**Kick-off memo: plug-in relay for control cabinets**

Panel builders need a miniature electromagnetic relay that lets one 110 V AC control signal switch three separate load circuits. They fit it by the dozen and swap it in seconds, so it plugs into the 11-way socket they already use. We plan 500,000 a year. It is a cheap stock part, and every piece and operation must earn its place.

**Switching**
- Three changeover circuits, each 5 A at 250 V AC or 28 V DC.
- An open contact stands at least 0.4 mm apart.
- 100,000 operations at full load.

**Coil**
- 110 V AC, 50 and 60 Hz, fed continuously in cabinet air up to 55 °C, at most 2 VA.
- Pulls in at 80% of its voltage, holds without hum at 85%, lets go at 30%.

**Socket (given)**
- Takes blades 2.5 x 0.5 mm, up to 7 mm long below its face.
- Three columns, 6.6 mm apart. Rows from the front: three break, three make 4.1 mm behind, three common 6.35 mm behind those, and two coil pins in the outer columns another 6.35 mm behind.
- The body stands in a well of 28 x 21.5 mm. The break row is 4.4 mm behind the well's front wall, and the middle column is central.
- Some customers solder wires to the pins instead.

**Size and mass**
- At most 40 mm above the socket's face, for the cabinet door.
- At most 35 g, because only the socket's grip holds it.

**Safety and handling**
- The load circuits keep 2.5 mm from the coil, from the iron and from anything that can be touched, through air and along surfaces. The plugged-in socket covers the underside.
- Closed against fingers and coarse dust, but a fitter can open and close it with a small screwdriver.
- A fitter must see at a glance whether the coil is fed.
- It still works after a 0.75 m fall.

Processes and suppliers are open.

---

**What the brief turns into**

Heights count from the base's underside, x runs forward from the body's centre. The hard cases are:
- pull-in at 88 V with a hot coil
- quiet holding at 93.5 V and 60 Hz, when the flux is least
- 5 A through the thinnest moving conductor
- a fall that throws the armature off its seat

**Laying out the magnet over the given pins**

1. **The coil lies flat, its axis pointing at the contacts.** Break and make rows are 4.1 mm apart from front to back, so the contacts must move that way. A flat armature hung in front of a lying core does this directly. An upright coil would fit above the terminals: 14.4 mm of taped winding plus a 1.5 mm yoke, in about 17.8 mm between the rear wall and the make row. But it pulls downwards and needs an angled armature to turn the motion.

2. **The blades ride on the armature, and flexible leads feed them.** Blades fixed to the common pins would save three leads. But the moving contacts stand about 8.4 mm in front of the common row, with the make terminals (10.6 mm high) in between. Each blade would have to climb over one. Three soldered leads are the price.

3. **The armature rocks on the yoke's front edge.** A hinge pin needs play, which puts air into the magnetic path, and adds a piece. Here two posts, 12 mm apart, sit in notches of the armature with 0.08 mm of play a side, and the return spring keeps it seated.

**Contact force against magnet force**

4. **Gap and stroke.** Between the terminals' facing sides there are 3.6 mm. Two fixed heads of 0.85, two moving heads of 0.6 and a 0.2 mm blade leave a gap of 0.5 mm. The armature travels on by 0.28 mm at the contacts, 19.8 mm below the hinge, to build force.

5. **Blades: phosphor bronze, 3.2 x 0.2 mm, free over 11.6 mm.** Stiffness is 3 x 110,000 x 0.00213 / 11.6³ = 0.45 N/mm, so each make contact gets 0.13 N. With the armature shut, blades and spring resist with 3 x 0.126 x 18.3 + 2.8 x 3.9 = 18 N mm about the edge's lower corner. Blades of 0.3 mm would raise this to about 34 N mm, against an estimated least pull of 20. At the anchor hole 5 A flows through 2.1 x 0.2 mm, or 12 A/mm².

6. **Return spring: stainless wire 0.35 mm, 3 mm outside, 7.5 coils.** Stretched from 7.9 to 10.8 mm at 0.94 N/mm it pulls 2.7 N. On an arm of 2.4 mm that is 6.5 N mm, or 6.5 / 19.8 / 3 = 0.11 N on each break contact.

7. **Winding: 11,000 turns of 0.045 mm wire**, about 3.8 kΩ, in a room of 10 x 3.6 mm. The estimated burden is 1.35 VA at 50 Hz (1.2 at 60 Hz). With 9,000 turns it would rise by about (11/9)², to 2 VA, which uses up the limit.

8. **Thin iron.** The yoke is 1.5 mm DC01 and the armature 1.2 mm. Together they weigh about 8 g; doubling both would take the relay from 30 to 38 g. The narrowest sheet in the flux's path is the armature beside its two stud holes: (15.2 – 4.2) x 1.2 = 13.2 mm².

**Keeping AC quiet**

9. **A copper ring shades part of the pole.** It delays the flux there, so the pull never falls to nothing. A rectifier would also do this, but needs more parts and joints. The ring's current weakens the flux it encloses, so the slot lies 0.7 mm off the axis and gives the shaded part about 16 mm² of section against 7.

10. **Pole face and hinge edge are ground in one holding**, after riveting and staking. The pole must end 0.01 to 0.03 mm behind the edge, so that the armature closes on the shaded part. Heading and bending alone can't hold that.

**Insulation, enclosure and signal**

11. **A plastic plate and crossbar separate blades and iron.** The plate reaches 1.3 mm below the armature, so from a blade round its lower edge to the armature is 0.85 + 0.8 + 1.3 = 2.95 mm, or 2.83 at rest, when contact force bends the blades back. Reaching only 1.0 mm below, it would leave 2.45 if the studs' play added up. On the base a fence stands between the yoke's foot and the common terminals, 2.9 mm apart.

12. **The clear cover snaps on.** Two windows catch lugs by 0.45 mm, and a key sets the direction. Notches under the rim take a screwdriver. A rib under the roof stands 0.5 to 0.7 mm before the armature's tail; the posts are 1.1 mm long, so a fall should not unhook it.

13. **A red LED with a 120 kΩ resistor lies across the coil**, under the clear roof. It draws (110 – 2) / 120,000 = 0.9 mA.

**How each family is made at 500,000 a year**
- Base, bobbin, carrier and crossbar: moulded in flame-retardant glass-filled PBT. The base needs no slides, because the mould reaches the lugs through the pry notches. The crossbar is moulded round the blades.
- Cover: polycarbonate, 1.15 mm walls, 0.5° draft, a slide for each window. Lamp holder: moulded nylon.
- Terminals: blanked from 0.5 mm brass, silvered in a barrel. Break and make terminals are one stamping.
- Blades and yoke: progressive dies. The yoke's foot is then tapped.
- Armature and ring: blanked. Yoke, armature and core are nickel plated.
- Core: cold headed in two blows; the second strikes the slot.
- Spring: coiled with hooks and stress relieved.
- Bought: silver-nickel faced contact rivets, wire, tape, LED, resistor, M2.5 x 5 screw, spring washer, leads.

**Building it from the pins up**
1. Rivet the fixed contacts into their terminals and the moving ones into the moulded-in blades.
2. Push the eleven terminals into the base and stake them in the pockets of its underside. Solder the leads to the common terminals.
3. Wind and tape the bobbin. Press the core through bobbin and yoke, rivet it, stake the ring.
4. Shield the coil, grind posts, hinge edge and pole, clean, gauge, and apply a dry rust film.
5. Stake crossbar and carrier to the armature.
6. Press the yoke on the base's dowels and drive the screw from below.
7. Lower the armature between the fixed contacts, tip it onto the posts, hook on the spring.
8. Press on the lamp holder with its lamp and resistor. Solder the blades' tails and the coil terminals.
9. Trim gap and overtravel by bending terminals, snap on the cover, test every relay.

**Verdict on the brief**

| Target | Verdict |
|---|---|
| Three changeovers, 5 A | Laid out; heating to be tested |
| Open gap 0.4 mm | Met: 0.5, trimmed on each pole |
| 100,000 operations | To be tested |
| 2 VA | To be tested; estimate 1.35, and 0.1 for the lamp |
| Continuous at 55 °C | To be tested |
| Pull-in at 80% | To be tested; estimate 8.1 N mm against 6.5, hot |
| Quiet at 85% | To be tested; estimate 20 N mm against 18 |
| Release at 30% | To be tested |
| Socket pattern, 7 mm pins | Pattern and length met: 6.9 below the stand-offs. Under a flat base the stakes' barbs would reach 0.4 mm into the socket's slots, and 0.9 at the coil pins, where they would stand up to 0.25 proud of the blade, 0.75 in all where the socket takes 0.5. So they sit in pockets 0.4 deep in the base's underside. Being 0.9 long, they end 0.5 below it, level with the stand-offs and the socket's face, and only plain blade goes in. The pockets leave the slots 1.6 long at the common and coil pins and 3.6 at the others; the fit, and these slots' hold on the terminals, are to be tested |
| Well 28 x 21.5 mm | Met: 27.5 x 21, with 0.1 of cover play each way |
| Wires soldered to pins | Laid out: each pin has an eye of 2.2 x 1.2 mm; whether the base holds the pins firmly after soldering heat is to be tested |
| 40 mm high | Met: 36.0, or 36.2 with the cover lifted to its catches |
| 35 g | Met: 30 |
| 2.5 mm insulation | Not yet met: the leads' insulation is still to be chosen and tested. Bare parts keep 2.83 under the carrier's edge at rest, if plate and armature are staked in line, and 2.73 if the studs' play, 0.05 at each hole, adds up. Round its sides there are 2.74, but 2.54 if plate and armature also turn on the studs; through a snap window 2.7, but 2.52 if the play of cover and terminal adds up. Both are to be measured on first samples; solder must stay within the tags. The leads pass coil and yoke closer, on their own insulation, which must alone withstand the test voltage between load and coil, also after 100,000 operations; stiffer leads would cost pull-in margin |
| Fingers, dust, opening | Closed against fingers; no seal, dust to be tested, and so is freeing the 0.45 mm catches with a screwdriver and closing them again |
| Visible state | Lamp fitted; brightness of its red light through the blue-tinted cover to be tested |
| 0.75 m fall | To be tested |
| Cheap at 500,000 a year | Not costed |

Trade-offs I accept:
- Contact force is low, at 0.11 and 0.13 N. Whether it carries 5 A for 100,000 operations stays open; if not, the blades must be thicker, and the return spring and the magnet stronger.
- Hinge play can leave contacts up to about 0.3 mm aside on 2.6 mm heads.
- Grinding bares the iron, and only the dry film and the cover protect it.
**Open points, not yet in the model that follows**
- The pull estimates suppose annealed iron, but the process plan has no anneal. Pull-in and quiet holding therefore stay open: before release, either yoke, armature and core get an anneal, or the pull is worked out for unannealed iron and confirmed on first samples.
- Insulation of the leads: no release until it is chosen and tested.

design.py (build123d, millimetres) builds the pieces and their assembly, and ends with product, the parts list, where each made piece names the folder of its shop programs. Its other words: bodies: what moves as one, the first standing still; joins: how the copies of a body hold; joints: a tree, each at 0 in the pose drawn; flexible: thin and springy; stops: copies that meet at the end of a range; followers: pushed along until they touch; springs: their two ends; cables: drawn only; order: each copy with the way it comes from, and how far; show: about six seconds of the product at work; set: formed after fitting; in_place: wound, tied or threaded where it sits; limbs: a latch, tab or flap that bends as part of its piece; yearly: how many are made in a year; spec: the ratings, loads, sizes and flows of such a product; turn: leaves its place by turning.

FILE: design.py
"""Miniature plug-in relay: three changeover poles for 5 A at 250 V, coil 110 V AC, 11 pins.

The coil rocks the armature about the yoke's front edge onto the core, and its three blades go over from the break to the make contacts;
a spring pulls it back. It pulls in at 80% of its voltage, holds without hum at 85% on a pole ground 0.01 to 0.03 low, and lets go at 30%.
The contacts' circuits keep their bare parts 2.5 mm or more from the iron, the coil and the cover's outside, and the coil's 1.5 from the iron.
Their leads pass coil and yoke closer, on insulation that is still to be chosen and tested.
The circuits that feed the socket carry the fuses, and the socket covers the pins and the screw.
 x runs from the coil pins to the contacts (forward), y from the base's underside to the cover's top (height), z across the poles."""
from math import asin, cos, degrees, radians, sin, sqrt

from build123d import *


# Case
LENGTH, WIDTH, HEIGHT = 27.5, 21, 35.5
DRAFT = 0.5
CORNER_R, INNER_R = 0.6, 0.3
WALL, ROOF = 1.15, 1.3
FIT, PLAY = 0.1, 0.3  # a side between base and cover; in all where other pieces slip together
GRIP = 0.06  # in all, where plastic is pressed on or into another piece
FLANGE, RIM = 1.5, 5.3
FLOOR, RIM_WALL, PARTITION = 2, 0.85, 1.2
PEDESTAL_Y, PEDESTAL_W = 4, 2.2  # steady the break and make terminals
WINDOW_W, WINDOW_Y, WINDOW_H = 4, 2.7, 2.5
CATCH, LEAD_IN, LUG_Y, LUG_W = 0.45, 0.2, WINDOW_Y + 0.2, WINDOW_W - 0.4
KEY_W, KEY_TOP = 4.4, 3.6
KEY_NOTCH = (KEY_W + PLAY, KEY_TOP + 0.2)
PRY_W = 6
CORNER_RIB, CORNER_RIB_Y = (0.5, 1), 7.7
STANDOFF, BOSS_D = 0.5, 4.6
RAIL_X, RAIL_SIDE, RAIL_W = (-3, 11.7), 8.8, 0.8
TAB_X, TAB_L, TAB_TOP = -10.6, 1.3, 6.4
SCALLOP_X, SCALLOP_R = (-4.6, 7.5), 0.9
SCREW_X = -6.7
SCREW_D, SCREW_L, SCREW_HOLE, SCREW_HEAD = 2.5, 5, 2.9, (5, 2.1)
WASHER_D, WASHER_BORE, WASHER_T = 6, 2.7, 0.5
RECESS_D, RECESS_DEPTH = 7.6, 4
SEAT_Y, SEAT_W, FENCE_TOP = 6, 9.6, 8.5  # the yoke's seat, and the fence between its foot and the terminals
KEEPER_GAP, KEEPER_T, KEEPER_Y = 0.5, 1.1, 31.7  # the cover's rib before the armature's tail

# Pins, to the 11-way miniature relay socket: 2.5 x 0.5 blades, columns 6.6 apart, rows 4.1, 6.35 and 6.35
PIN_W, PIN_T, PIN_TIP = 2.5, 0.5, -7.4
POLE_PITCH = 6.6
BREAK_X = 9.6
MAKE_X = BREAK_X - 4.1
COMMON_X = MAKE_X - 6.35
COIL_X = COMMON_X - 6.35
POLES = (POLE_PITCH, 0, -POLE_PITCH)
COIL_PINS = (POLE_PITCH, -POLE_PITCH)
EYE_L, EYE_W, EYE_Y = 2.2, 1.2, -5.5
SLOT = (PIN_T - 0.02, PIN_W + 0.1)  # snug, so that a terminal doesn't rock; its stakes hold it
HEAD_W, HEAD_TOP = 3.5, 10.6
SHOULDER_W, SHOULDER_TOP = 3.4, 3.2
TAG_W, TAG_HOLE, COMMON_TOP, COIL_TOP = 2.4, 1.2, 7.8, 8  # narrow and low, to keep away from the snap windows and the coil
COMMON_HOLE_Y = COMMON_TOP - TAG_W / 2
STAKE_L, STAKE_H, STAKE_W, EDGE_STAKE_W = 0.9, 0.25, 0.9, 0.5
STAKE_Y = STAKE_L - STANDOFF  # the barbs end level with the stand-offs, so that only plain blade enters the socket
STAKE_POCKET = (2.1, 3)  # round each terminal in the base's underside, with room for the barbs and the staking punch

# Contacts; with the cover off, each pole's gap and overtravel are trimmed by bending its terminals
CONTACT_Y, CONTACT_D, SHANK_D, CROWN = 8.7, 2.6, 1.5, 0.15
FIXED_H, MOVING_H = 0.85, 0.6
PEEN_D, PEEN_H, PEEN_MARK = 2.1, 0.3, 0.2
BLADE_W, BLADE_T, BLADE_TIP = 3.2, 0.2, 1.7
ANCHOR_D = 1.1  # the crossbar's plastic runs through this hole
TAIL_Y, TAIL_L, TAIL_ANGLE, TAIL_R = -3.3, 5.5, 20, 0.6  # from the hinge
GAP = BREAK_X - MAKE_X - PIN_T - 2 * (FIXED_H + MOVING_H) - BLADE_T  # 0.5
OVERTRAVEL = 0.25  # the low pole adds 0.03; together they bend each blade for 0.13 N on its make contact

# Yoke; lengths along its top leg count from its rear face
YOKE_X, YOKE_T, YOKE_R, YOKE_W = -12, 1.5, 0.8, 14
HINGE_X, HINGE_Y = 4.1, 28.4
REACH = HINGE_X - YOKE_X
BEND, YOKE_K = YOKE_R + YOKE_T, 0.38
YOKE_ALLOWANCE = radians(90) * (YOKE_R + YOKE_K * YOKE_T)
WING_W, WING = 17, (11, 15)
HINGE_W, POST_W, POST_L = 12, 1.6, 1.1
POST_RELIEF = (1.2, 0.5)  # beside each post, so that the armature lies on the hinge edge and not on a corner's radius
FOOT_W, FOOT_L, WAIST_Y = 7, 8, (10, 13.5)
DOWEL_D, DOWEL_X, DOWEL_SIDE = 1.6, -7.9, 3.3  # two notches in the foot, pressed on dowels of the base
HOOK_ROOT, HOOK_W, HOOK_H = 9.3, 2.8, 1.5  # the spring's post, and its height over the spring
NECK_W, NECK_H = 1.5, 0.2  # between the V-notches in which a hook of the spring seats itself

# Magnet
CORE_Y = 17.8
CORE_D, CORE_TAIL_D, RIVET_D = 5, 3.5, 4.8  # riveted flush in a countersink
RIVET_H = (RIVET_D - CORE_TAIL_D) / 2
POLE_D, POLE_H = 6.5, 2.4
POLE_LOW = 0.02  # the ground pole face lies so far behind the ground hinge edge, within 0.01, so that the armature seats on its shaded part
GRIND_STOCK = 0.3  # on the pole face, the hinge edge and the posts' tips, until the magnet is riveted and staked
RING_T, RING_WEB, RING_SUNK = 1.5, 1.5, 0.4
RING_OFFSET = 0.7  # the ring's slot lies off the core's axis toward the hinge, so that the ring shades the larger part of the pole
RING_STAKE = (2, 0.25)  # length and reach of the two lips over the ring
BOBBIN_X = YOKE_X + YOKE_T
CORE_L = HINGE_X - POLE_H - BOBBIN_X
BOBBIN_L = CORE_L - FIT  # never keeps the core's shoulder off the yoke
BOBBIN_W, REAR_T, FRONT_T = 17.4, 1.2, 0.9
BARREL_D, BORE_D = 6.8, CORE_D + 0.15
CRUSH_D, CRUSH_L, CRUSH = 0.8, 5, 0.1  # ribs in the bore, and how tight they are on the core
FRONT_FLANGE, REAR_FLANGE = (16.4, -7.8, 8.3), (BOBBIN_W, -10.2, 7.4)  # width, and reach below and above the core
LIP_TOP, LIP_H = 3.7, 1
COIL_D, COIL_L, TAPE_T = 14, BOBBIN_L - REAR_T - FRONT_T, 0.2  # three turns of tape, from flange to flange
GROOVE_DEPTH, GROOVE_Y = 0.3, (-4, -3)  # a groove leads the winding's start in beside its layers
EXIT_Y, EXIT_SIDE = 9.8, 7.5  # where a lead-out wire leaves its groove

# Armature and blade carrier; heights count from the hinge, depths from the armature's rear face
ARM = 19.8  # hinge to contacts
SWING = degrees(asin((GAP + OVERTRAVEL) / ARM))
STROKE = SWING + degrees(asin(POLE_LOW / (HINGE_Y - CORE_Y + POLE_D / 2)))  # on past upright, to the pole's shaded edge
ARMATURE_T, ARMATURE_W, ARMATURE_SIDE = 1.2, HINGE_W + 2 * POST_W, -11
NOSE_W, NOSE_Y, ARMATURE_TOP = 8.4, -14.1, 4.6
EAR_H = 1.3
HINGE_PLAY, NOTCH_PLAY = 0.08, 0.12  # beside each post, and under it
BAR_L, BAR_W, BAR_Y, BAR_T = 17.2, 4, -6.2, 2.4  # its ends stay clear of the cover's drafted walls
CARRIER_T, CARRIER_Y = 0.8, (-15.4, 0.1)
HORN_W, HORN_H, HORN_R = 1.1, 3.6, 0.4
DIMPLE_D = 2.4
BLADE_SEAT = MAKE_X + PIN_T / 2 + FIXED_H + MOVING_H - OVERTRAVEL - HINGE_X
STUD_D, STUD_HEAD_D, STUD_HEAD_H = 2, 3.2, 0.6
STUDS, STUD_HOLE = (POLE_PITCH / 2, -POLE_PITCH / 2), STUD_D + FIT

# Return spring, wound open so that it has no initial tension: 0.94 N/mm, 2.7 N, for 0.11 N on each break contact
SPRING_Y, SPRING_D, SPRING_WIRE, SPRING_COILS, SPRING_FREE = 30.8, 3, 0.35, 7.5, 7.9
SPRING_ARM = SPRING_Y - HINGE_Y
HOOK_R = SPRING_D / 2 - SPRING_WIRE
HOOK_RISE = HOOK_R - sqrt(HOOK_R**2 - (NECK_W / 2) ** 2)  # a round hook bears on the corners of a neck, and stands off its face
SPRING_X = YOKE_X + HOOK_ROOT - BEND - HOOK_RISE
SPRING_FITTED = round(HINGE_X + ARMATURE_T - SPRING_ARM * sin(radians(SWING)) + HOOK_RISE - SPRING_X, 1)

# Indicator; heights count from the yoke's top. Lamp and resistor lie across the holder, so that their leads run straight out of them
HOLDER_X, HOLDER_L, HOLDER_W, DECK_T = -8.1, 4.4, 16.4, 0.9
CHEEK_H, HOLDER_ARM_L, HOLDER_ARM_H = 3.4, 1.5, 5.4
LAMP_D, LAMP_L, LAMP_PITCH, LAMP_SIDE = 3, 5, 2.54, 1
LAMP_Y = DECK_T + LAMP_D / 2
RESISTOR_D, RESISTOR_L, RESISTOR_SIDE, RESISTOR_Y = 1.6, 3.6, -4.8, 4.7
JAW_T, JAW_L, JAW_H, JAW_BITE = 0.7, 2, 0.7, 0.3
STRAIGHT = 2.8  # of the lamp's leads, before a bend
LEAD_D, WIRE_D, LEAD_OUT_D = 1.4, 0.4, 0.2

ON_FLOOR = (Align.CENTER, Align.CENTER, Align.MIN)
FROM_X, FROM_Y = (Align.MIN, Align.CENTER), (Align.CENTER, Align.MIN)
FORWARD, BACK, UP, DOWN = [1, 0, 0], [-1, 0, 0], [0, 1, 0], [0, -1, 0]


def symmetric(half, radius=0):
    """A face from its right half, listed with y rising; radius rounds every corner."""
    with BuildSketch() as face:
        Polygon(*half, *[(-x, y) for x, y in reversed(half)], align=None)
        if radius:
            fillet(face.vertices(), radius)
    return face.sketch


def make_cover():
    inner_l, inner_w = LENGTH - 2 * WALL, WIDTH - 2 * WALL
    with BuildPart() as room:
        with BuildSketch(Plane.XY.offset(FLANGE)):
            Rectangle(inner_l, inner_w)
        extrude(amount=HEIGHT - FLANGE - ROOF, taper=DRAFT)
        fillet(room.edges().filter_by_position(Axis.Z, RIM, HEIGHT), INNER_R)
        # Ribs in the rear corners, either side of the yoke
        with BuildSketch(Plane.XY.offset(CORNER_RIB_Y)):
            with Locations((-inner_l / 2, inner_w / 2), (-inner_l / 2, -inner_w / 2)):
                Rectangle(2 * CORNER_RIB[0], 2 * CORNER_RIB[1])
        extrude(amount=HEIGHT, taper=-DRAFT, mode=Mode.SUBTRACT)
    with BuildPart() as cover:
        with BuildSketch(Plane.XY.offset(FLANGE)):
            RectangleRounded(LENGTH, WIDTH, CORNER_R)
        extrude(amount=HEIGHT - FLANGE, taper=DRAFT)
        fillet(cover.edges().group_by(Axis.Z)[-1], 0.25)
        add(room.part, mode=Mode.SUBTRACT)
        # Snap windows, with a lead-in under each
        with Locations((0, 0, WINDOW_Y)):
            Box(WINDOW_W, WIDTH, WINDOW_H, align=ON_FLOOR, mode=Mode.SUBTRACT)
        with BuildSketch(Plane.YZ):
            add(symmetric([(inner_w / 2 + LEAD_IN, FLANGE), (inner_w / 2 - LEAD_IN, FLANGE + 4 * LEAD_IN)]))
        extrude(amount=WINDOW_W / 2, both=True, mode=Mode.SUBTRACT)
        # Key notch
        with Locations((LENGTH / 2, 0, 0)):
            Box(3 * WALL, *KEY_NOTCH, align=ON_FLOOR, mode=Mode.SUBTRACT)
        # Keeper: in a fall it stops the armature's tail before the notches leave their posts
        with BuildSketch(Plane.XY.offset(HEIGHT - ROOF)):
            with Locations((HINGE_X + ARMATURE_T + KEEPER_GAP + KEEPER_T / 2, 0)):
                Rectangle(KEEPER_T, HOOK_W)
        extrude(amount=KEEPER_Y - HEIGHT + ROOF, taper=DRAFT)
        chamfer(cover.edges(Select.LAST).group_by(Axis.Z)[0].sort_by(Axis.X)[0], 0.3)
    return cover.part


def make_base():
    body_l, body_w = LENGTH - 2 * (WALL + FIT), WIDTH - 2 * (WALL + FIT)
    seat_front = SCREW_X + SEAT_W / 2
    with BuildPart() as base:
        with BuildSketch():
            RectangleRounded(LENGTH, WIDTH, CORNER_R)
        extrude(amount=FLANGE)
        fillet(base.edges().group_by(Axis.Z)[0], 0.3)
        # Pry notches, which also let the mould reach under the lugs
        with GridLocations(0, body_w + 2 * WALL + 2 * FIT + 2, 1, 2):
            Box(PRY_W, 2 * (WALL + FIT) + 2, FLANGE, align=ON_FLOOR, mode=Mode.SUBTRACT)
        with BuildSketch(Plane.XY.offset(FLANGE)):
            RectangleRounded(body_l, body_w, INNER_R)
        extrude(amount=RIM - FLANGE, taper=DRAFT)
        with BuildSketch(Plane.XY.offset(RIM)):
            RectangleRounded(body_l - 2 * PARTITION, body_w - 2 * RIM_WALL, CORNER_R)
        extrude(amount=FLOOR - RIM, taper=DRAFT, mode=Mode.SUBTRACT)
        # Partitions between the poles and behind the make terminals, and pedestals
        with BuildSketch(Plane.XY.offset(FLOOR)):
            with Locations(((seat_front + body_l / 2) / 2 - 0.5, 0)):
                with GridLocations(0, POLE_PITCH, 1, 2):
                    Rectangle(body_l / 2 - seat_front, PARTITION)
            with Locations(((COMMON_X + MAKE_X) / 2, 0)):
                Rectangle(PARTITION, body_w - RIM_WALL)
        extrude(amount=RIM - FLOOR, taper=DRAFT)
        with BuildSketch(Plane.XY.offset(FLOOR)):
            for x, length in ((MAKE_X, PEDESTAL_W), (BREAK_X, PEDESTAL_W + PARTITION)):
                with Locations((x - PEDESTAL_W / 2, 0)):
                    Rectangle(length, body_w - RIM_WALL, align=FROM_X)
        extrude(amount=PEDESTAL_Y - FLOOR)
        # Seat for the yoke's foot, fenced off from the terminals; two dowels set it square and in place
        with BuildSketch(Plane.XY.offset(FLOOR)):
            with Locations((YOKE_X, 0)):
                Rectangle(seat_front - YOKE_X, SEAT_W, align=FROM_X)
        extrude(amount=SEAT_Y - FLOOR, taper=DRAFT)
        with BuildSketch(Plane.XY.offset(SEAT_Y)):
            with Locations((YOKE_X + FIT, 0)):
                Rectangle(FOOT_L + PARTITION, SEAT_W - 2 * FIT, align=FROM_X)
                Rectangle(FOOT_L, FOOT_W + 2 * FIT, align=FROM_X, mode=Mode.SUBTRACT)
        extrude(amount=FENCE_TOP - SEAT_Y)
        with Locations((DOWEL_X, DOWEL_SIDE, SEAT_Y + YOKE_T), (DOWEL_X, -DOWEL_SIDE, SEAT_Y + YOKE_T)):
            Cylinder((DOWEL_D + GRIP) / 2, YOKE_T, align=(Align.CENTER, Align.CENTER, Align.MAX))
            Cone((DOWEL_D + GRIP) / 2, DOWEL_D / 3, FENCE_TOP - SEAT_Y - YOKE_T, align=ON_FLOOR)
        # Scallops and guide tabs in the side rims, key and ramped lugs
        with Locations(*[(x, way * body_w / 2, RIM) for x in SCALLOP_X for way in (1, -1)]):
            Cylinder(SCALLOP_R, 3 * RIM_WALL, rotation=(90, 0, 0), mode=Mode.SUBTRACT)
        with Locations((TAB_X, 0, RIM)):
            with GridLocations(0, body_w - RIM_WALL, 1, 2):
                Box(TAB_L, RIM_WALL - FIT, TAB_TOP - RIM, align=ON_FLOOR)
        with Locations((LENGTH / 2, 0, FLANGE)):
            Box(WALL + 0.5, KEY_W, KEY_TOP - FLANGE, align=(Align.MAX, Align.CENTER, Align.MIN))
        lug_out = body_w / 2 + FIT + CATCH
        with BuildSketch(Plane.YZ):
            Polygon((body_w / 2 - 0.3, LUG_Y), (lug_out, LUG_Y), (lug_out, LUG_Y + 0.6), (body_w / 2 - 0.3, RIM), align=None)
            mirror(about=Plane.YZ)
        extrude(amount=LUG_W / 2, both=True)
        # Stand-offs: a boss at each coil pin and a rail along each side
        with BuildSketch():
            with Locations(*[(COIL_X, side) for side in COIL_PINS]):
                Circle(BOSS_D / 2)
            with Locations((sum(RAIL_X) / 2, RAIL_SIDE), (sum(RAIL_X) / 2, -RAIL_SIDE)):
                Rectangle(RAIL_X[1] - RAIL_X[0], RAIL_W)
        extrude(amount=-STANDOFF)
        fillet(base.edges().group_by(Axis.Z)[0], 0.25)
        # Screw recess, and terminal slots with pockets for the stakes
        with BuildSketch(Plane.XY.offset(-STANDOFF)):
            with Locations((SCREW_X, 0)):
                Circle(RECESS_D / 2)
        extrude(amount=STANDOFF + RECESS_DEPTH, taper=1, mode=Mode.SUBTRACT)
        with Locations((SCREW_X, 0, SEAT_Y)):
            Hole(SCREW_HOLE / 2)
        with Locations(*[(x, side, -STANDOFF) for x in (BREAK_X, MAKE_X, COMMON_X) for side in POLES], *[(COIL_X, side, -STANDOFF) for side in COIL_PINS]):
            Box(*SLOT, STANDOFF + PEDESTAL_Y, align=ON_FLOOR, mode=Mode.SUBTRACT)
            Box(*STAKE_POCKET, STANDOFF + STAKE_Y, align=ON_FLOOR, mode=Mode.SUBTRACT)
    return base.part


def terminal(head, top_r, hole, stakes):
    """A pin with its eye, and a head whose shoulders seat in the base.
    head: its right half from the shoulder up; hole: (height, diameter); stakes: (place, width) of the barbs that are driven out in the base's pockets."""
    with BuildPart() as piece:
        with BuildSketch() as flat:
            add(symmetric([(PIN_W / 2, PIN_TIP + PIN_W / 2), (PIN_W / 2, head[0][1]), *head]))
            fillet(flat.vertices().filter_by_position(Axis.Y, 0, head[-2][1]), 0.15)
            fillet(flat.vertices().group_by(Axis.Y)[-1], top_r)
            with Locations((0, PIN_TIP + PIN_W / 2)):
                Circle(PIN_W / 2)
            with Locations((0, EYE_Y)):
                SlotOverall(EYE_L, EYE_W, rotation=90, mode=Mode.SUBTRACT)
            if hole:
                with Locations((0, hole[0])):
                    Circle(hole[1] / 2, mode=Mode.SUBTRACT)
        extrude(amount=PIN_T)
        for x, wide in stakes:
            for z, mode in ((0, Mode.ADD), (PIN_T, Mode.SUBTRACT)):
                with BuildSketch(Plane.YZ.offset(x)):
                    Polygon((STAKE_Y - STAKE_L, z), (STAKE_Y, z - STAKE_H), (STAKE_Y, z), align=None)
                extrude(amount=wide / 2, both=True, mode=mode)
    return piece.part


def make_contact_terminal(staked=True):
    """Break and make terminals are one stamping, staked at both edges."""
    head = [(HEAD_W / 2, PEDESTAL_Y), (HEAD_W / 2, HEAD_TOP)]
    return terminal(head, 1, (CONTACT_Y, SHANK_D), [(way * (PIN_W - EDGE_STAKE_W) / 2, EDGE_STAKE_W) for way in (1, -1) if staked])


def solder_tag(top):
    return [(SHOULDER_W / 2, FLOOR), (SHOULDER_W / 2, SHOULDER_TOP), (TAG_W / 2, SHOULDER_TOP + (SHOULDER_W - TAG_W) / 2), (TAG_W / 2, top)]


def make_common_terminal(staked=True):
    """The lead is soldered in the hole of its tag."""
    return terminal(solder_tag(COMMON_TOP), 0.8, (COMMON_HOLE_Y, TAG_HOLE), [(0, STAKE_W)] * staked)


def make_coil_terminal(staked=True):
    """A lead-out of the winding and a lead of the indicator are wrapped round its tag and soldered."""
    return terminal(solder_tag(COIL_TOP), 0.3, None, [(0, STAKE_W)] * staked)


def contact_head(height):
    """Half the section of a crowned contact head that stands on y = 0."""
    with BuildSketch() as section:
        with BuildLine():
            Polyline((0, height), (0, 0), (CONTACT_D / 2, 0), (CONTACT_D / 2, height - CROWN))
            TangentArc((0, height), (CONTACT_D / 2, height - CROWN), tangent=(1, 0))
        make_face()
    return section.sketch


def make_fixed_contact():
    with BuildPart() as contact:
        with BuildSketch(Plane.XZ):
            add(contact_head(FIXED_H))
            Rectangle(SHANK_D / 2, PIN_T, align=(Align.MIN, Align.MAX))
            with Locations((0, -PIN_T)):
                Rectangle(PEEN_D / 2, PEEN_H, align=(Align.MIN, Align.MAX))
        revolve(axis=Axis.Z)
        fillet(contact.edges().group_by(Axis.Z)[0], 0.2)
        # The riveting punch's marks
        with Locations((0, 0, -PIN_T - PEEN_H)):
            with GridLocations(0, PEEN_D / 3, 1, 2):
                Box(PEEN_D, PEEN_MARK, PEEN_MARK, mode=Mode.SUBTRACT)
    return contact.part

def make_moving_contact():
    """The second head is formed when it is riveted into the blade."""
    with BuildPart() as contact:
        with BuildSketch(Plane.XZ):
            with Locations((0, BLADE_T / 2)):
                add(contact_head(MOVING_H))
            mirror(about=Plane.XZ)
            Rectangle(SHANK_D / 2, BLADE_T, align=(Align.MIN, Align.CENTER))
        revolve(axis=Axis.Z)
    return contact.part


def blade_leaf():
    with BuildSketch() as leaf:
        add(symmetric([(BLADE_W / 2, -ARM - BLADE_TIP), (BLADE_W / 2, TAIL_Y)]))
        fillet(leaf.vertices().group_by(Axis.Y)[0], 1)
        with Locations((0, -ARM)):
            Circle(SHANK_D / 2, mode=Mode.SUBTRACT)
        with Locations((0, BAR_Y)):
            Circle(ANCHOR_D / 2, mode=Mode.SUBTRACT)
    return leaf.sketch


def blade_tail():
    with BuildSketch() as tail:
        Rectangle(BLADE_W, TAIL_L, align=FROM_Y)
        fillet(tail.vertices().group_by(Axis.Y)[-1], 0.2)
    return tail.sketch


def make_blade():
    bend = Axis((0, TAIL_Y, BLADE_T + TAIL_R), (1, 0, 0))
    with BuildPart() as blade:
        extrude(blade_leaf(), BLADE_T)
        revolve(blade.faces().sort_by(Axis.Y)[-1], bend, TAIL_ANGLE)
        extrude((Pos(0, TAIL_Y) * blade_tail()).rotate(bend, TAIL_ANGLE), BLADE_T)
    return blade.part

def make_carrier():
    """Insulating plate between the armature and the blades."""
    with BuildPart() as carrier:
        with BuildSketch():
            add(symmetric([(BAR_L / 2, y) for y in CARRIER_Y], 0.8))
            with Locations(*[(side, BAR_Y) for side in STUDS]):
                Circle(STUD_HOLE / 2, mode=Mode.SUBTRACT)
        extrude(amount=CARRIER_T)
    return carrier.part


def make_crossbar(staked=True, pockets=True):
    """Moulded round the three blades, which lie on z = 0; its two studs pass through carrier and armature and are heat-staked behind them.
    Without pockets it is the room of its mould."""
    with BuildPart() as bar:
        with BuildSketch():
            Rectangle(BAR_L, BAR_W)
        extrude(amount=HORN_H, taper=1)
        with BuildSketch(Plane.XZ):
            with Locations((0, BAR_T)):
                RectangleRounded(BAR_L - 2 * HORN_W, 2 * HORN_H, HORN_H - BAR_T - FIT, align=FROM_Y)
        extrude(amount=BAR_W, both=True, mode=Mode.SUBTRACT)
        fillet(bar.edges().group_by(Axis.Z)[-1].filter_by(Axis.Y), HORN_R)
        Box(BAR_L, BAR_W, BLADE_SEAT - ARMATURE_T - CARRIER_T, align=(Align.CENTER, Align.CENTER, Align.MAX))
        with Locations((0, 0, BAR_T)):
            Cylinder(DIMPLE_D / 2, 0.6, mode=Mode.SUBTRACT)
        with Locations(*[(side, 0, -BLADE_SEAT) for side in STUDS]):
            Cylinder(STUD_D / 2, ARMATURE_T + CARRIER_T, align=ON_FLOOR)
            head_d = STUD_HEAD_D if staked else STUD_D
            Cylinder(head_d / 2, STUD_HEAD_H * (STUD_HEAD_D / head_d) ** 2, align=(Align.CENTER, Align.CENTER, Align.MAX))
        if pockets:
            with BuildSketch():
                with Locations(*[(side, -BAR_Y) for side in POLES]):
                    add(blade_leaf())
            extrude(amount=BLADE_T, mode=Mode.SUBTRACT)
    return bar.part


def hook_seat(root, y, top):
    """The right half of a post from root to top, with a V-notch for the spring's hook at y."""
    mouth = (HOOK_W - NECK_W + NECK_H) / 2
    return [(HOOK_W / 2, root), (HOOK_W / 2, y - mouth), (NECK_W / 2, y - NECK_H / 2), (NECK_W / 2, y + NECK_H / 2), (HOOK_W / 2, y + mouth), (HOOK_W / 2, top)]


def make_armature():
    """Its ears hang on the yoke's posts; the spring is hooked in the notches of its tail."""
    edge, notch, low = ARMATURE_W / 2, HINGE_W / 2 - HINGE_PLAY, -YOKE_T - NOTCH_PLAY
    with BuildPart() as armature:
        with BuildSketch() as flat:
            add(symmetric([(NOSE_W / 2, NOSE_Y), (edge, ARMATURE_SIDE), (edge, low), (notch, low), (notch, 0), (edge, 0), (edge, EAR_H),
                           *hook_seat(EAR_H, SPRING_ARM, ARMATURE_TOP)]))
            fillet(flat.vertices().filter_by_position(Axis.Y, ARMATURE_SIDE + 1, HEIGHT), 0.1)
            fillet(flat.vertices().filter_by_position(Axis.Y, NOSE_Y, ARMATURE_SIDE), 1.5)
            with Locations(*[(side, BAR_Y) for side in STUDS]):
                Circle(STUD_HOLE / 2, mode=Mode.SUBTRACT)
        extrude(amount=ARMATURE_T)
    return armature.part


def yoke_foot():
    with BuildSketch() as foot:
        add(symmetric([(FOOT_W / 2, BEND), (FOOT_W / 2, FOOT_L)]))
        fillet(foot.vertices().group_by(Axis.Y)[-1], 1.5)
        with Locations((FOOT_W / 2, DOWEL_X - YOKE_X), (-FOOT_W / 2, DOWEL_X - YOKE_X)):
            SlotCenterToCenter(FOOT_W - 2 * DOWEL_SIDE, DOWEL_D, mode=Mode.SUBTRACT)
    return foot.sketch


def yoke_back():
    with BuildSketch() as back:
        add(symmetric([(FOOT_W / 2, SEAT_Y + BEND), (FOOT_W / 2, WAIST_Y[0]), (YOKE_W / 2, WAIST_Y[1]), (YOKE_W / 2, HINGE_Y - BEND)]))
        fillet(back.vertices().filter_by_position(Axis.Y, *WAIST_Y), 1)
    return back.sketch


def yoke_top(stock=0):
    """The top leg, with stock on its hinge edge and its posts' tips."""
    post, tip = HINGE_W / 2 + POST_W, REACH + POST_L + stock
    relief = POST_RELIEF[0] * (1 + stock / POST_RELIEF[1])
    with BuildSketch() as top:
        add(symmetric([(YOKE_W / 2, BEND), (YOKE_W / 2, WING[0]), (WING_W / 2, WING[0]), (WING_W / 2, WING[1]), (post, REACH), (post, tip),
                       (HINGE_W / 2, tip), (HINGE_W / 2, REACH - POST_RELIEF[1]), (HINGE_W / 2 - relief, REACH + stock)]))
        fillet(top.vertices().filter_by_position(Axis.Y, WING[0], LENGTH), 0.2)
    return top.sketch


def yoke_hook(root=0):
    """The spring's post, which is lanced out of the top leg, with root more of its length."""
    return symmetric(hook_seat(-root, SPRING_ARM - YOKE_R, SPRING_ARM - YOKE_R + HOOK_H))


def yoke_lance():
    """The opening that the post leaves in the top leg."""
    return Pos(0, HOOK_ROOT - YOKE_ALLOWANCE) * Rot(0, 0, 180) * yoke_hook(YOKE_ALLOWANCE)


def make_yoke():
    with BuildPart() as yoke:
        back = extrude(yoke_back(), YOKE_T)
        revolve(back.faces().sort_by(Axis.Y)[-1], Axis((0, HINGE_Y - BEND, BEND), (1, 0, 0)), 90)
        revolve(back.faces().sort_by(Axis.Y)[0], Axis((0, SEAT_Y + BEND, BEND), (-1, 0, 0)), 90)
        with BuildSketch(Plane.XZ.offset(-HINGE_Y)):
            add(yoke_top())
            add(yoke_lance(), mode=Mode.SUBTRACT)
        extrude(amount=YOKE_T)
        with BuildSketch(Plane.XZ.offset(-SEAT_Y)):
            add(yoke_foot())
            with Locations((0, SCREW_X - YOKE_X)):
                Circle(SCREW_D / 2, mode=Mode.SUBTRACT)
        extrude(amount=-YOKE_T)
        with Locations(Location((0, CORE_Y, 0), (180, 0, 0))):
            CounterSinkHole(CORE_TAIL_D / 2, RIVET_D / 2, YOKE_T, 90)
        extrude(Pos(0, HINGE_Y + YOKE_R, HOOK_ROOT - BEND) * yoke_hook(), YOKE_T)
        with BuildSketch(Plane.XY.offset(HOOK_ROOT)):
            with Locations((0, HINGE_Y - YOKE_T)):
                Rectangle(HOOK_W, YOKE_T, align=FROM_Y)
        revolve(axis=Axis((0, HINGE_Y + YOKE_R, HOOK_ROOT), (1, 0, 0)), revolution_arc=90)
    return yoke.part


def make_core():
    """Its shoulder seats on the yoke's back. The slot splits the pole for the shading ring, and its lips are staked over it; then the face is ground with the hinge edge."""
    face = CORE_L + POLE_H
    with BuildPart() as core:
        with Locations((0, 0, -YOKE_T)):
            Cone(RIVET_D / 2, CORE_TAIL_D / 2, RIVET_H, align=ON_FLOOR)
            Cylinder(CORE_TAIL_D / 2, YOKE_T, align=ON_FLOOR)
        Cylinder(CORE_D / 2, CORE_L, align=ON_FLOOR)
        with Locations((0, 0, CORE_L)):
            Cylinder(POLE_D / 2, POLE_H - POLE_LOW, align=ON_FLOOR)
        fillet(core.edges().group_by(Axis.Z)[-1], 0.2)
        with Locations((0, RING_OFFSET, face)):
            Box(POLE_D, RING_WEB, 2 * (RING_T + RING_SUNK), mode=Mode.SUBTRACT)
            Box(RING_STAKE[0], RING_WEB + 2 * RING_STAKE[1], RING_SUNK, mode=Mode.SUBTRACT)
        with Locations((0, RING_OFFSET, face - RING_SUNK)):
            with GridLocations(0, RING_WEB - RING_STAKE[1], 1, 2):
                Box(*RING_STAKE, RING_SUNK / 2, align=ON_FLOOR)
    return core.part


def make_shading_ring():
    """A closed copper loop round the part of the pole that is further from the hinge."""
    with BuildPart() as ring:
        with BuildSketch() as flat:
            Circle(POLE_D / 2 + RING_WEB)
            with Locations((0, RING_OFFSET + RING_WEB / 2)):
                Rectangle(2 * POLE_D, POLE_D, align=FROM_Y, mode=Mode.SUBTRACT)
            fillet(flat.vertices(), 0.6)
        extrude(amount=RING_T)
        with BuildSketch():
            Circle((POLE_D + FIT) / 2)
            with Locations((0, RING_OFFSET + (FIT - RING_WEB) / 2)):
                Rectangle(2 * POLE_D, POLE_D, align=FROM_Y, mode=Mode.SUBTRACT)
        extrude(amount=RING_T, mode=Mode.SUBTRACT)
    return ring.part


def bobbin_waist():
    """The winding's room, drafted to both sides for the mould's slides, with a groove that widens to each side of the rear flange."""
    draft = BOBBIN_W * sin(radians(DRAFT))
    with BuildSketch(Plane.XZ) as room:
        Polygon((0, REAR_T), (BOBBIN_W, REAR_T - draft), (BOBBIN_W, REAR_T + COIL_L + draft), (0, REAR_T + COIL_L), align=None)
        mirror(about=Plane.YZ)
    with BuildPart() as waist:
        with BuildSketch():
            Polygon((0, GROOVE_Y[0]), (EXIT_SIDE, EXIT_Y - CORE_Y), (BOBBIN_W, EXIT_Y - CORE_Y - FIT), (BOBBIN_W, GROOVE_Y[1] + FIT), (0, GROOVE_Y[1]), align=None)
            mirror(about=Plane.YZ)
        extrude(amount=COIL_L)
        extrude(Pos(0, 0, -GROOVE_DEPTH) * room.sketch, BOBBIN_W, both=True, mode=Mode.INTERSECT)
        extrude(room.sketch, BOBBIN_W, both=True)
    return waist.part


def make_bobbin():
    waist = bobbin_waist()
    with BuildPart() as bobbin:
        for z, thick, (wide, low, high), low_r in ((0, REAR_T, REAR_FLANGE, 0.5), (REAR_T + COIL_L, FRONT_T, FRONT_FLANGE, 6.5)):
            with BuildSketch(Plane.XY.offset(z)) as flange:
                add(symmetric([(wide / 2, low), (wide / 2, high)]))
                fillet(flange.vertices().group_by(Axis.Y)[-1], 3)
                fillet(flange.vertices().group_by(Axis.Y)[0], low_r)
            extrude(amount=thick)
        add(waist, mode=Mode.SUBTRACT)
        Cylinder(BARREL_D / 2, BOBBIN_L, align=ON_FLOOR)
        # Notch over the yoke's foot and its fence
        with Locations((0, FENCE_TOP + PLAY - CORE_Y)):
            Box(SEAT_W + PLAY, 2 * BEND, 3 * REAR_T, align=(Align.CENTER, Align.MAX, Align.CENTER), mode=Mode.SUBTRACT)
        # Lips beside the yoke's back keep it from turning
        with BuildSketch():
            add(symmetric([(BOBBIN_W / 2, REAR_FLANGE[1] + 0.5), (BOBBIN_W / 2, LIP_TOP)]))
            Rectangle(YOKE_W + PLAY, 2 * BOBBIN_W, mode=Mode.SUBTRACT)
        extrude(amount=-LIP_H)
        # Bore, drafted from the middle, with four crush ribs that lead the core in
        with BuildSketch(Plane.XY.offset(BOBBIN_L / 2)):
            Circle(BORE_D / 2)
        extrude(amount=BOBBIN_L / 2, both=True, taper=-DRAFT, mode=Mode.SUBTRACT)
        with Locations((0, 0, BOBBIN_L / 2)):
            with PolarLocations((CORE_D - CRUSH + CRUSH_D) / 2, 4):
                Cylinder(CRUSH_D / 2, CRUSH_L)
                with Locations((0, 0, CRUSH_L / 2)):
                    Cone(CRUSH_D / 2, CRUSH_D / 4, CRUSH_D, align=ON_FLOOR)
    return bobbin.part


def tube(outer, inner, length):
    with BuildPart() as piece:
        with BuildSketch():
            Circle(outer / 2)
            Circle(inner / 2, mode=Mode.SUBTRACT)
        extrude(amount=length)
    return piece.part


def make_winding():
    return tube(COIL_D, BARREL_D, COIL_L)


def make_coil_wrap():
    return tube(COIL_D + 2 * TAPE_T, COIL_D, COIL_L)


def make_return_spring():
    return tube(SPRING_D, SPRING_D - 2 * SPRING_WIRE, SPRING_FITTED)


def make_lamp_holder():
    """A saddle on the yoke; its arms end just under the cover's roof, which keeps it on."""
    cheek = (HOLDER_W - YOKE_W - PLAY) / 2
    with BuildPart() as holder:
        Box(HOLDER_L, HOLDER_W, DECK_T, align=ON_FLOOR)
        with BuildSketch():
            with GridLocations(0, HOLDER_W - cheek, 1, 2):
                Rectangle(HOLDER_L, cheek)
        extrude(amount=-CHEEK_H, taper=DRAFT)
        with BuildSketch(Plane.XY.offset(DECK_T)):
            with Locations(((HOLDER_ARM_L - HOLDER_L) / 2, 0)):
                with GridLocations(0, HOLDER_W - cheek, 1, 2):
                    Rectangle(HOLDER_ARM_L, cheek)
        extrude(amount=HOLDER_ARM_H - DECK_T, taper=DRAFT)
        # Plug, pressed into the opening that the spring's post leaves
        with BuildSketch():
            add(Pos(YOKE_X - HOLDER_X, 0) * Rot(0, 0, -90) * yoke_lance())
            offset(amount=GRIP / 2, kind=Kind.INTERSECTION)
            Rectangle(HOLDER_L, HOLDER_W, mode=Mode.INTERSECT)
        extrude(amount=-YOKE_T)
        chamfer(holder.edges(Select.LAST).group_by(Axis.Z)[0], FIT)
        # Jaws into which the lamp and the resistor snap
        for side, y, d in ((LAMP_SIDE, LAMP_Y, LAMP_D), (RESISTOR_SIDE, RESISTOR_Y, RESISTOR_D)):
            with BuildSketch(Plane.XZ.offset(side)):
                Rectangle(d + 2 * JAW_T, y + JAW_H, align=FROM_Y)
                Rectangle(d - JAW_BITE, y + JAW_H, align=FROM_Y, mode=Mode.SUBTRACT)
                with Locations((0, y)):
                    Circle((d - GRIP) / 2, mode=Mode.SUBTRACT)
            extrude(amount=JAW_L / 2, both=True)
    return holder.part


def make_lamp():
    with BuildPart() as lamp:
        Cylinder(LAMP_D / 2, LAMP_L)
        fillet(lamp.edges().group_by(Axis.Z)[0], 1.4)
    return lamp.part


def make_resistor():
    with BuildPart() as resistor:
        Cylinder(RESISTOR_D / 2, RESISTOR_L)
        fillet(resistor.edges().filter_by(GeomType.CIRCLE), 0.3)
    return resistor.part


def make_frame_screw():
    with BuildPart() as screw:
        Cylinder(SCREW_HEAD[0] / 2, SCREW_HEAD[1], align=ON_FLOOR)
        fillet(screw.edges().group_by(Axis.Z)[-1], 1)
        with BuildSketch(Plane.XY.offset(SCREW_HEAD[1])):
            Rectangle(SCREW_D, 0.6)
            Rectangle(0.6, SCREW_D)
        extrude(amount=-1.2, mode=Mode.SUBTRACT)
        Cylinder(SCREW_D / 2, SCREW_L, align=(Align.CENTER, Align.CENTER, Align.MAX))
    return screw.part


def make_spring_washer():
    return tube(WASHER_D, WASHER_BORE, WASHER_T)


def at(x, y, side=0):
    """A point by its place forward, its height and its distance from the middle pole."""
    return [x, y, WIDTH / 2 + side]


def upright(x, y, side=0):
    return Pos(*at(x, y, side)) * Rot(-90, 0, 0)


def facing(x, y, side=0):
    return Pos(*at(x, y, side)) * Rot(0, 90, 0)


def swung(depth, y=0, side=0):
    """A place on the open armature."""
    return Pos(*at(HINGE_X, HINGE_Y, side)) * Rot(0, 0, SWING) * Pos(depth, y, 0) * Rot(0, 90, 0)


if __name__ == "__main__":
    contact_terminal, common_terminal, coil_terminal = make_contact_terminal(), make_common_terminal(), make_coil_terminal()
    fixed_contact, moving_contact, blade = make_fixed_contact(), make_moving_contact(), make_blade()
    assembly = Compound(children=[
        upright(0, 0) * make_base(),  # Base-1
        upright(0, 0) * make_cover(),  # Cover-1
        *[facing(x - PIN_T / 2, 0, side) * contact_terminal for x in (BREAK_X, MAKE_X) for side in POLES],  # Contact terminal
        *[facing(COMMON_X - PIN_T / 2, 0, side) * common_terminal for side in POLES],  # Common terminal
        *[facing(COIL_X - PIN_T / 2, 0, side) * coil_terminal for side in COIL_PINS],  # Coil terminal
        *[facing(x, CONTACT_Y, side) * Rot(0, turn, 0) * Pos(0, 0, PIN_T / 2) * fixed_contact for x, turn in ((BREAK_X, 180), (MAKE_X, 0)) for side in POLES],  # Fixed contact
        facing(YOKE_X, 0) * make_yoke(),  # Yoke-1
        upright(SCREW_X, RECESS_DEPTH - WASHER_T) * make_spring_washer(),  # Spring washer-1
        upright(SCREW_X, RECESS_DEPTH - WASHER_T) * Rot(180, 0, 0) * make_frame_screw(),  # Frame screw-1
        facing(BOBBIN_X, CORE_Y) * make_bobbin(),  # Bobbin-1
        facing(BOBBIN_X + REAR_T, CORE_Y) * make_winding(),  # Winding-1
        facing(BOBBIN_X + REAR_T, CORE_Y) * make_coil_wrap(),  # Coil wrap-1
        facing(BOBBIN_X, CORE_Y) * make_core(),  # Core-1
        facing(HINGE_X - RING_SUNK - RING_T, CORE_Y) * make_shading_ring(),  # Shading ring-1
        swung(0) * make_armature(),  # Armature-1
        swung(ARMATURE_T) * make_carrier(),  # Carrier-1
        *[swung(BLADE_SEAT, 0, side) * blade for side in POLES],  # Blade
        *[swung(BLADE_SEAT + BLADE_T / 2, -ARM, side) * moving_contact for side in POLES],  # Moving contact
        swung(BLADE_SEAT, BAR_Y) * make_crossbar(),  # Crossbar-1
        facing(SPRING_X, SPRING_Y) * make_return_spring(),  # Return spring-1
        upright(HOLDER_X, HINGE_Y) * make_lamp_holder(),  # Lamp holder-1
        Pos(*at(HOLDER_X, HINGE_Y + LAMP_Y, LAMP_SIDE)) * make_lamp(),  # Lamp-1
        Pos(*at(HOLDER_X, HINGE_Y + RESISTOR_Y, RESISTOR_SIDE)) * make_resistor(),  # Resistor-1
    ])


def copies(name, count):
    return [f"{name}-{n + 1}" for n in range(count)]


def wire(d, finish, *points):
    """A wire on the frame through points (x, y, side, way)."""
    return {"d": d, "finish": finish, "through": [["frame", at(x, y, side), list(way)] for x, y, side, way in points]}


def lead(side, start, *points):
    """The flexible lead of a pole: from its common terminal, round the coil and over the yoke to the blade's tail."""
    cable = wire(LEAD_D, "white plastic", (COMMON_X, COMMON_HOLE_Y, side, start), *points)
    along = TAIL_L - LEAD_D / 2
    tail = swung(BLADE_SEAT + along * sin(radians(TAIL_ANGLE)), TAIL_Y + along * cos(radians(TAIL_ANGLE)), side)
    cable["through"].append(["armature", list(tail.position), [1, -0.4, 0]])
    return cable


def lamp_wire(way, y, end):
    """A bare lead of the lamp or the resistor: from a coil terminal up past the holder's cheek, and straight in at height y to side end."""
    side, inward = way * (HOLDER_W / 2 + WIRE_D), (0, 0, -way)
    return wire(WIRE_D, "tin", (COIL_X, COIL_TOP, way * (POLE_PITCH + 0.6), (0, 1, way * 0.1)), (COIL_X - 0.5, CORE_Y, side, UP), (HOLDER_X, y - 2 * WIRE_D, side, UP),
                (HOLDER_X, y, side - way * 2 * WIRE_D, inward), (HOLDER_X, y, end, inward))


def lead_out(way):
    """Spliced to an end of the winding under the tape; it runs along the flange's groove and in a slack bow to a coil terminal."""
    x = BOBBIN_X + REAR_T
    return wire(LEAD_OUT_D, "tin", (x, CORE_Y - 5, way * 4.8, (0, -1, way)), (x - GROOVE_DEPTH / 2, EXIT_Y + LEAD_OUT_D, way * EXIT_SIDE, (0.4, -1, way)),
                (COIL_X - PIN_T / 2, COIL_TOP - 0.5, way * (POLE_PITCH + 0.8), (1, -0.5, -way * 0.3)))


LAMP_BASE, LAMP_LEADS = LAMP_SIDE + LAMP_L / 2, [HINGE_Y + LAMP_Y + way * LAMP_PITCH / 2 for way in (-1, 1)]
OFF_ARMATURE = [cos(radians(SWING)), sin(radians(SWING)), 0]
product = {
    "name": "Miniature plug-in relay, 3 changeover poles",
    "yearly": 500000,

    "pieces": {
        "Base": {"folder": "base", "material": "PBT-GF30 V0", "finish": "#353336 plastic"},
        "Cover": {"folder": "cover", "material": "PC V0", "finish": "#3f9be0 clear"},
        "Contact terminal": {"folder": "contact_terminal", "material": "brass C260", "finish": "silver", "set": True},
        "Common terminal": {"folder": "common_terminal", "material": "brass C260", "finish": "silver", "set": True},
        "Coil terminal": {"folder": "coil_terminal", "material": "brass C260", "finish": "silver", "set": True},
        "Fixed contact": {"bought": "bimetal contact rivet, head 2.6 x 0.85, shank 1.4, copper faced with 0.3 of AgNi10", "material": "copper", "finish": "copper", "grams": 0.06, "set": True},
        "Moving contact": {"bought": "trimetal contact rivet, head 2.6 x 0.6, shank 1.4, copper faced with 0.3 of AgNi10 on the head and 0.8 on the tail", "material": "copper", "finish": "copper", "grams": 0.06, "set": True},
        "Blade": {"folder": "blade", "material": "phosphor bronze", "finish": "phosphor bronze", "flexible": True},
        "Carrier": {"folder": "carrier", "material": "PBT-GF30 V0", "finish": "black plastic"},
        "Crossbar": {"folder": "crossbar", "material": "PBT-GF30 V0", "finish": "black plastic", "set": True},
        "Armature": {"folder": "armature", "material": "steel DC01", "finish": "nickel"},
        "Yoke": {"folder": "yoke", "material": "steel DC01", "finish": "nickel"},
        "Core": {"folder": "core", "material": "cold-heading steel C10C", "finish": "nickel", "set": True},
        "Shading ring": {"folder": "shading_ring", "material": "copper", "finish": "copper"},
        "Bobbin": {"folder": "bobbin", "material": "PBT-GF30 V0", "finish": "white plastic"},
        "Return spring": {"folder": "return_spring", "material": "stainless steel 304", "finish": "stainless steel"},
        "Lamp holder": {"folder": "lamp_holder", "material": "PA6 V0", "finish": "white plastic"},
        "Winding": {"bought": "enamelled copper wire 0.045 mm, 11000 turns, 3.8 kOhm, coil 110 V AC 1.2 VA", "material": "copper", "finish": "copper", "grams": 5},
        "Coil wrap": {"bought": "polyester insulating tape 10 mm", "material": "PET", "finish": "#dfe3df plastic", "grams": 0.1},
        "Lamp": {"bought": "LED 3 mm flangeless, red, bipolar for AC, 2 V 2 mA", "material": "acrylic", "finish": "clear red", "grams": 0.05},
        "Resistor": {"bought": "resistor 0204, 120 kOhm 0.4 W", "material": "ceramic", "finish": "#cfd8dc paint", "grams": 0.03},
        "Frame screw": {"bought": "ISO7045 M2.5x5", "finish": "nickel"},
        "Spring washer": {"bought": "DIN137 M2.5"},
    },
    "bodies": {"frame": ["Base-1"], "armature": ["Armature-1", "Carrier-1", "Crossbar-1", *copies("Blade", 3), *copies("Moving contact", 3)]},
    "joins": [
        ["Cover-1", "Base-1", "snap"],
        *[[pin, "Base-1", "stake"] for pin in copies("Contact terminal", 6) + copies("Common terminal", 3) + copies("Coil terminal", 2)],
        *[[contact, pin, "stake"] for contact, pin in zip(copies("Fixed contact", 6), copies("Contact terminal", 6))],
        *[[contact, leaf, "stake"] for contact, leaf in zip(copies("Moving contact", 3), copies("Blade", 3))],
        *[["Crossbar-1", leaf, "overmould"] for leaf in copies("Blade", 3)],
        ["Crossbar-1", "Armature-1", "stake"],  # with the carrier clamped between them
        ["Core-1", "Yoke-1", "stake"],
        ["Core-1", "Shading ring-1", "stake"],
        ["Winding-1", "Bobbin-1", "linked"],
        ["Coil wrap-1", "Winding-1", "glue"],
        ["Core-1", "Bobbin-1", "press"],
        ["Lamp holder-1", "Yoke-1", "press"],
        *[[part, "Lamp holder-1", "snap"] for part in ("Lamp-1", "Resistor-1")],
    ],
    # The hinge has no pin: the spring holds the armature on the yoke's edge, and the magnet turns it
    # At 0 all three break contacts just touch; at rest the spring takes the armature 0.7 degrees further, and the blades bend back 0.25
    "joints": [{"name": "armature", "type": "hinge", "on": "frame", "moves": "armature", "at": at(HINGE_X, HINGE_Y), "axis": [0, 0, -1], "range": [0, STROKE]}],
    "stops": [{"joint": "armature", "at": 0, "between": ["Moving contact-2", "Fixed contact-2"]}, {"joint": "armature", "at": STROKE, "between": ["Armature-1", "Core-1"]}],
    "limbs": [{"name": f"blade {n}", "of": f"Blade-{n}", "box": [[-BLADE_W, -ARM - BLADE_TIP - 1, -1], [BLADE_W, BAR_Y - BAR_W / 2, 1]],
               "at": list(swung(BLADE_SEAT + BLADE_T / 2, BAR_Y - BAR_W / 2, side).position), "axis": [0, 0, 1], "range": [0, 2], "with": [f"Moving contact-{n}"]} for n, side in enumerate(POLES, 1)],
    "followers": [{"joint": f"blade {n}", "between": [f"Moving contact-{n}", f"Fixed contact-{n + 3}"], "toward": -1} for n in (1, 2, 3)],
    "springs": [{"copy": "Return spring-1", "from": ["frame", at(SPRING_X, SPRING_Y)], "to": ["armature", at(SPRING_X + SPRING_FITTED, SPRING_Y)]}],
    "cables": [
        *[lead(way * POLE_PITCH, BACK, (-4, 10.5, way * 7.9, UP), (-3.6, CORE_Y, way * 8.2, UP), (-4.6, HINGE_Y, way * 8, UP), (0, 33, way * POLE_PITCH, FORWARD)) for way in (1, -1)],
        # The middle pole's lead leaves forward, away from the yoke's foot, and goes round the far side
        lead(0, FORWARD, (0.6, 7.6, -2, (0, 0.6, -1)), (-1.2, 11.2, -6.2, (-0.3, 1, -0.9)), (-2, CORE_Y, -8.2, UP), (-2, HINGE_Y, -8, UP), (0, 30.8, -4.6, (1, 0.1, 1)), (5.5, 31, -2.9, (1, -0.1, 0.3))),
        *[lead_out(way) for way in (1, -1)],
        # Across the coil: coil terminal, lamp, resistor, other coil terminal; the resistor holds the lamp to 0.9 mA and takes 0.1 W
        lamp_wire(1, LAMP_LEADS[0], LAMP_BASE),
        # The lamp's upper lead turns back over it to the resistor's; they are soldered in a jig, 4 mm or more from each body
        wire(WIRE_D, "tin", *[(HOLDER_X, LAMP_LEADS[1], LAMP_BASE + run, (0, 0, 1)) for run in (0, STRAIGHT)],
             *[(HOLDER_X, HINGE_Y + RESISTOR_Y, side, (0, 0, -1)) for side in (LAMP_BASE + STRAIGHT, RESISTOR_SIDE + RESISTOR_L / 2)]),
        lamp_wire(-1, HINGE_Y + RESISTOR_Y, RESISTOR_SIDE - RESISTOR_L / 2),
    ],
    "spec": {"size": [LENGTH, HEIGHT - PIN_TIP, WIDTH], "grams": 30, "volts": 110, "watts": 0.9},
    "order": [
        {"put": ["Base-1"]},
        *[{"group": f"contact {n}", "steps": [{"put": [f"Contact terminal-{n}"]}, {"put": [f"Fixed contact-{n}"], "from": BACK if n <= 3 else FORWARD, "travel": 5}]} for n in range(1, 7)],
        *[{"put": [f"@contact {n}"], "from": UP, "travel": 20} for n in range(1, 7)],
        {"put": copies("Common terminal", 3) + copies("Coil terminal", 2), "from": UP, "travel": 20},
        {"group": "blade set", "steps": [
            {"put": copies("Blade", 3)},
            {"put": ["Crossbar-1"], "from": OFF_ARMATURE, "travel": 10},  # moulded round them
            {"put": copies("Moving contact", 3), "from": [-v for v in OFF_ARMATURE], "travel": 5}]},
        {"group": "rocker", "steps": [
            {"put": ["Armature-1"]},
            *[{"put": [name], "from": OFF_ARMATURE, "travel": 10} for name in ("Carrier-1", "@blade set")]]},
        {"group": "coil", "steps": [
            {"put": ["Bobbin-1"]},
            {"put": ["Winding-1"], "in_place": "wound"},
            {"put": ["Coil wrap-1"], "in_place": "wound"}]},
        {"group": "magnet", "steps": [
            {"put": ["Yoke-1"]},
            *[{"put": [name], "from": FORWARD, "travel": 25} for name in ("@coil", "Core-1", "Shading ring-1")]]},
        # Riveted and staked, the magnet is clamped on the yoke's back, its coil shielded; posts' tips, hinge edge and pole face are ground dry in that one holding,
        # then brushed, blown clean, gauged for POLE_LOW and given a dry film against rust; the grinding is listed with the yoke and the core
        {"group": "indicator", "steps": [{"put": ["Lamp holder-1"]}, {"put": ["Lamp-1", "Resistor-1"], "from": UP, "travel": 10}]},
        # The three leads are soldered to the common terminals while the base is open; soldering has no step of its own
        {"put": ["@magnet"], "from": UP, "travel": 20},
        *[{"put": [name], "from": DOWN, "travel": 20} for name in ("Spring washer-1", "Frame screw-1")],
        # The rocker is lowered between the fixed contacts and tipped back onto the posts, so the break contacts stop it when the spring goes on
        {"put": ["@rocker"], "turn": {"at": at(HINGE_X + ARMATURE_T / 2, CONTACT_Y), "axis": [0, 0, -1], "angle": 6}, "path": [[-GAP / 2, 4.5, 0], [20, 0, 0]]},
        # The spring is stretched with tweezers and hooked into its notches
        *[{"put": [name], "from": UP, "travel": 15} for name in ("Return spring-1", "@indicator")],
        # The blades' tails and the coil terminals are soldered and the contacts trimmed before the cover goes on
        {"put": ["Cover-1"], "from": UP, "travel": 40},
    ],
    "show": [step for _ in range(2) for step in ({"light": True, "seconds": 0.2}, {"move": {"armature": STROKE}, "seconds": 0.4}, {"light": True, "seconds": 1},
                                                 {"light": False, "seconds": 0.2}, {"move": {"armature": 0}, "seconds": 0.4}, {"light": False, "seconds": 0.8})],
}
